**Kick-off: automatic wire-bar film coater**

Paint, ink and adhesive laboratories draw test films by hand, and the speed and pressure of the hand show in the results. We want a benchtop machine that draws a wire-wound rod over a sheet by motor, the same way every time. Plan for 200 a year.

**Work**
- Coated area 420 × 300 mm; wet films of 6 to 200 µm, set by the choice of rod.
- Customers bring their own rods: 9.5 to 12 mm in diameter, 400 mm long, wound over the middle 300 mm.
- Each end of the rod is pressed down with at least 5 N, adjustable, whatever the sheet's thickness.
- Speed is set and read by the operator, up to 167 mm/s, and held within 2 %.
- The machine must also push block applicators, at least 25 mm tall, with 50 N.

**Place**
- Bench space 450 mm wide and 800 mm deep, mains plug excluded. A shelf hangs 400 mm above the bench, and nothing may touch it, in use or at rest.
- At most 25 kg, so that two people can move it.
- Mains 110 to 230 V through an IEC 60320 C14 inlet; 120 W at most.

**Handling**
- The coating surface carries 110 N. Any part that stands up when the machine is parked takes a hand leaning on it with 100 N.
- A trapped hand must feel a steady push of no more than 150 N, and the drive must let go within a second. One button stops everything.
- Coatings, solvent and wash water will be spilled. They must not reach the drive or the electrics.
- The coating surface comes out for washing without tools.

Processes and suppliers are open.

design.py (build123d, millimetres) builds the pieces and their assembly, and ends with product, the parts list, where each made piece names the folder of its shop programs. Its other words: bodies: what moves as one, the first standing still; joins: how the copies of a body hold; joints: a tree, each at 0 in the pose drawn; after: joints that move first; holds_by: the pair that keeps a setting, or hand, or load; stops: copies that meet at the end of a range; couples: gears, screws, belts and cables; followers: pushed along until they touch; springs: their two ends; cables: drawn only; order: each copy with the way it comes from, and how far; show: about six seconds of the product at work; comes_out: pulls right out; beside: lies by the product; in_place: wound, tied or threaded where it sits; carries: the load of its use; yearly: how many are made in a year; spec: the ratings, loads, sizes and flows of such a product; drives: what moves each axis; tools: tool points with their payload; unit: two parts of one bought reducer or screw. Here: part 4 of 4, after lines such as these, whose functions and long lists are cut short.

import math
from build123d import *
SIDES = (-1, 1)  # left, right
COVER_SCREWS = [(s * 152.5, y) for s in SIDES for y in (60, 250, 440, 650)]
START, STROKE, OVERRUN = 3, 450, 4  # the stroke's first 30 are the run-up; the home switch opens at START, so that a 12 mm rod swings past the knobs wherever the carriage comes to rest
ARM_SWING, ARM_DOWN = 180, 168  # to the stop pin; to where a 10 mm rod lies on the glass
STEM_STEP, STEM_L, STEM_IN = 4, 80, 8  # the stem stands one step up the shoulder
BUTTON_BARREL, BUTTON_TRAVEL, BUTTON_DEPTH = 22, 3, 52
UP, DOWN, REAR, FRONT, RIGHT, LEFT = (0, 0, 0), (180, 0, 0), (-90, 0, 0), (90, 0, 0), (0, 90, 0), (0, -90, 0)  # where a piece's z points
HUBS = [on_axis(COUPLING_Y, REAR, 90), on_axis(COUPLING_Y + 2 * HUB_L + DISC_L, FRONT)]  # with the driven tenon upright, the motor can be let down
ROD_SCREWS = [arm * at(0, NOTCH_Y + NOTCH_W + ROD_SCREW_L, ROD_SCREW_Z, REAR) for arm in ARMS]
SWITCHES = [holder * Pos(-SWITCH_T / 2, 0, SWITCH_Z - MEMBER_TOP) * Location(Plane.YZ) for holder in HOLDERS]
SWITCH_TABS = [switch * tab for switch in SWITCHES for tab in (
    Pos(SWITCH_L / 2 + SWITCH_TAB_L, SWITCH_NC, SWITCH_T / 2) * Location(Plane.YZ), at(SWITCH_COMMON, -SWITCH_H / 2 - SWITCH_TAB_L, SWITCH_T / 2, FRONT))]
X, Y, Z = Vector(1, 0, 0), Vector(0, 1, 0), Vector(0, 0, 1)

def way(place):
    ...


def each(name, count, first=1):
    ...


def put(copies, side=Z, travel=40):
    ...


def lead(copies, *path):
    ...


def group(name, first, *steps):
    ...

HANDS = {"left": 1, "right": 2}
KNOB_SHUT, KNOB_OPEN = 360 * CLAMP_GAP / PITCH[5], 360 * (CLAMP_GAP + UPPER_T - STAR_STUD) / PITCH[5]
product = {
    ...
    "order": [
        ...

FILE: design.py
        *[step for k, place in zip((1, 2), SWITCHES) for step in (
            group(f"limit {k}", f"Switch bracket-{k}", put([f"Limit switch-{k}", f"Limit switch lever-{k}"], way(place)), put(each("Limit switch screw", 2, 2 * k - 1), way(place)),
                  *[put(each(name, 2, 2 * k - 1), -way(place)) for name in ("Limit switch washer", "Limit switch nut")],
                  *[put(f"Limit switch receptacle-{j}", way(SWITCH_TABS[j - 1]), 20) for j in (2 * k - 1, 2 * k)]),
            put(f"@limit {k}", Z, 120))],
        put(each("Switch bracket washer", 4), Z, 120), put(each("Switch bracket screw", 4), Z, 120),
        *[group(f"{hand} guide", f"Guide shaft-{k}", put(f"Ball bush-{2 * k}", -Y, 140), put(f"Ball bush-{2 * k - 1}", -Y, 90),
                *[put(f"{name}-{2 * k - j}", side) for name in ("Buffer", "Shaft support") for j, side in ((1, -Y), (0, Y))], put(each("Shaft clamp screw", 2, 2 * k - 1), X))
          for hand, k in HANDS.items()],
        group("saddle", "Saddle-1", put(each("Post", 2)), put(each("Post screw", 2), -Z), put("Striker-1", -Z), put(each("Striker screw", 2), -Z),
              put("Nut bracket-1", -Z), put("@left guide", -Z), put("@right guide", -Z), put(each("Saddle screw", 16) + each("Nut bracket screw", 4))),
        # The left shaft and the screw lie in their seats. Each support of the right shaft is tightened with the saddle beside it, and the nut last of all, at home
        lead(["@saddle"], Z * 40, X * 1.5 - Y * 8, Z * 80), put(each("Support screw", 4), Z, 120), put(each("Support screw", 4, 5), Z, 120), put(each("Ball nut screw", 4), Y),
        # The motor is changed from below: cover, plug and two screws
        group("motor", ["Gear motor-1", "Motor shaft-1"], put("Motor bracket-1", Y), put(each("Motor washer", 4), Y), put(each("Motor screw", 4), Y), put("Motor hub-1", Y),
              put("Hub screw-1", way(HUBS[0] * Rot(*FRONT))), put("Coupling disc-1", Y)),
        put("@motor", -Z, 80), put(each("Motor bracket screw", 2), -Z), put("Motor plug-1", -X, 20),
        group("yoke", "Yoke-1", put(each("Upright", 2)), put(each("Upright screw", 4), -Z)),
        put("@yoke"), put(each("Yoke screw", 2)),

        group("bed", "Bed support-1", put(each("Bed stud", 4), Z, 50), *[put(each(name, 4), -Z, 50) for name in ("Stud washer", "Stud nut", "Bed spacer")],
              put(each("Glass stop nut", 4), -Y), put("Lower clamp bar-1"), put(each("Clamp bar screw", 3), -Z)),
        put("@bed", Z, 80),
        put(each("Glass stop", 2), Y), put(each("Glass stop screw", 4), Y), put("Glass pad-1"), put("Glass bed-1"),
        put(each("Clamp spring", 2)), put("Upper clamp bar-1"), *[put([f"Clamp knob-{k}", f"Clamp knob stud-{k}"]) for k in (1, 2)],
        put("Crossbar-1"), put(each("Crossbar screw", 4)),
        # Levelling, with the machine on its feet on an open stand: a dial gauge on the crossbar reads the glass at both edges, at both ends of the stroke.
        # The spacers are turned until the glass lies 18 under the crossbar, within 0.03 across and 0.1 along; the nuts lock them from below, and the gauge is read again
        put(each("Bed washer", 4), -Z, 130), put(each("Bed nut", 4), -Z, 130),
        *[step for (hand, k), s in zip(HANDS.items(), SIDES) for step in (
            group(f"{hand} block", f"Pivot block-{k}", put(f"Stop pin-{k}", X * s)), put(f"@{hand} block"), put(f"Pivot block screw-{k}"),
            group(f"{hand} arm", f"Arm-{k}", put(f"Pivot bush-{2 * k - 1}", -X), put(f"Pivot bush-{2 * k}", X), put(f"Rod screw-{k}", way(ROD_SCREWS[k - 1])), put(f"Stem-{k}", Y),
                  put(f"Weight-{k}", Y, STEM_L), put(f"Lock weight-{k}", Y)),
            put(f"@{hand} arm", X * s), put(f"Pivot screw-{k}", X * s))],
        put("Bottom cover-1", -Z), put(each("Cover washer", len(COVER_SCREWS)), -Z), put(each("Cover screw", len(COVER_SCREWS)), -Z),
        put("Coating rod-1", -X),
    ],
    "beside": ["Coating rod-1"],
    "show": [
        {"move": {"left knob": KNOB_SHUT, "right knob": KNOB_SHUT, "speed knob": 150}, "seconds": 0.5},
        {"move": {"left arm": ARM_DOWN, "right arm": ARM_DOWN}, "seconds": 0.8},
        {"move": {"coat button": BUTTON_TRAVEL}, "seconds": 0.1},
        {"move": {"coat button": 0}, "seconds": 0.1},
        {"move": {"carriage": START + STROKE}, "seconds": 2.8, "steady": True},
        {"move": {"left arm": 0, "right arm": 0}, "seconds": 0.6},
        {"move": {"return button": BUTTON_TRAVEL}, "seconds": 0.1},
        {"move": {"return button": 0}, "seconds": 0.1},
        {"move": {"carriage": 0}, "seconds": 2.8, "steady": True},
    ],
    "carries": [{"on": ["Glass bed-1"], "newtons": 110}],
    "spec": {"size": [None, 740, 280], "grams": 22700, "volts": 230, "watts": 120,
             "work": [{"drive": "carriage", "by": "motor", "out": "carriage", "travel": STROKE, "newtons": 50, "rated": 120}],  # the carriage's thrust; a wire rod takes a few newtons of it
             "loads": [{"on": "Weight-1", "newtons": 100, "way": -Z}]},  # a hand leans on a raised weight
}
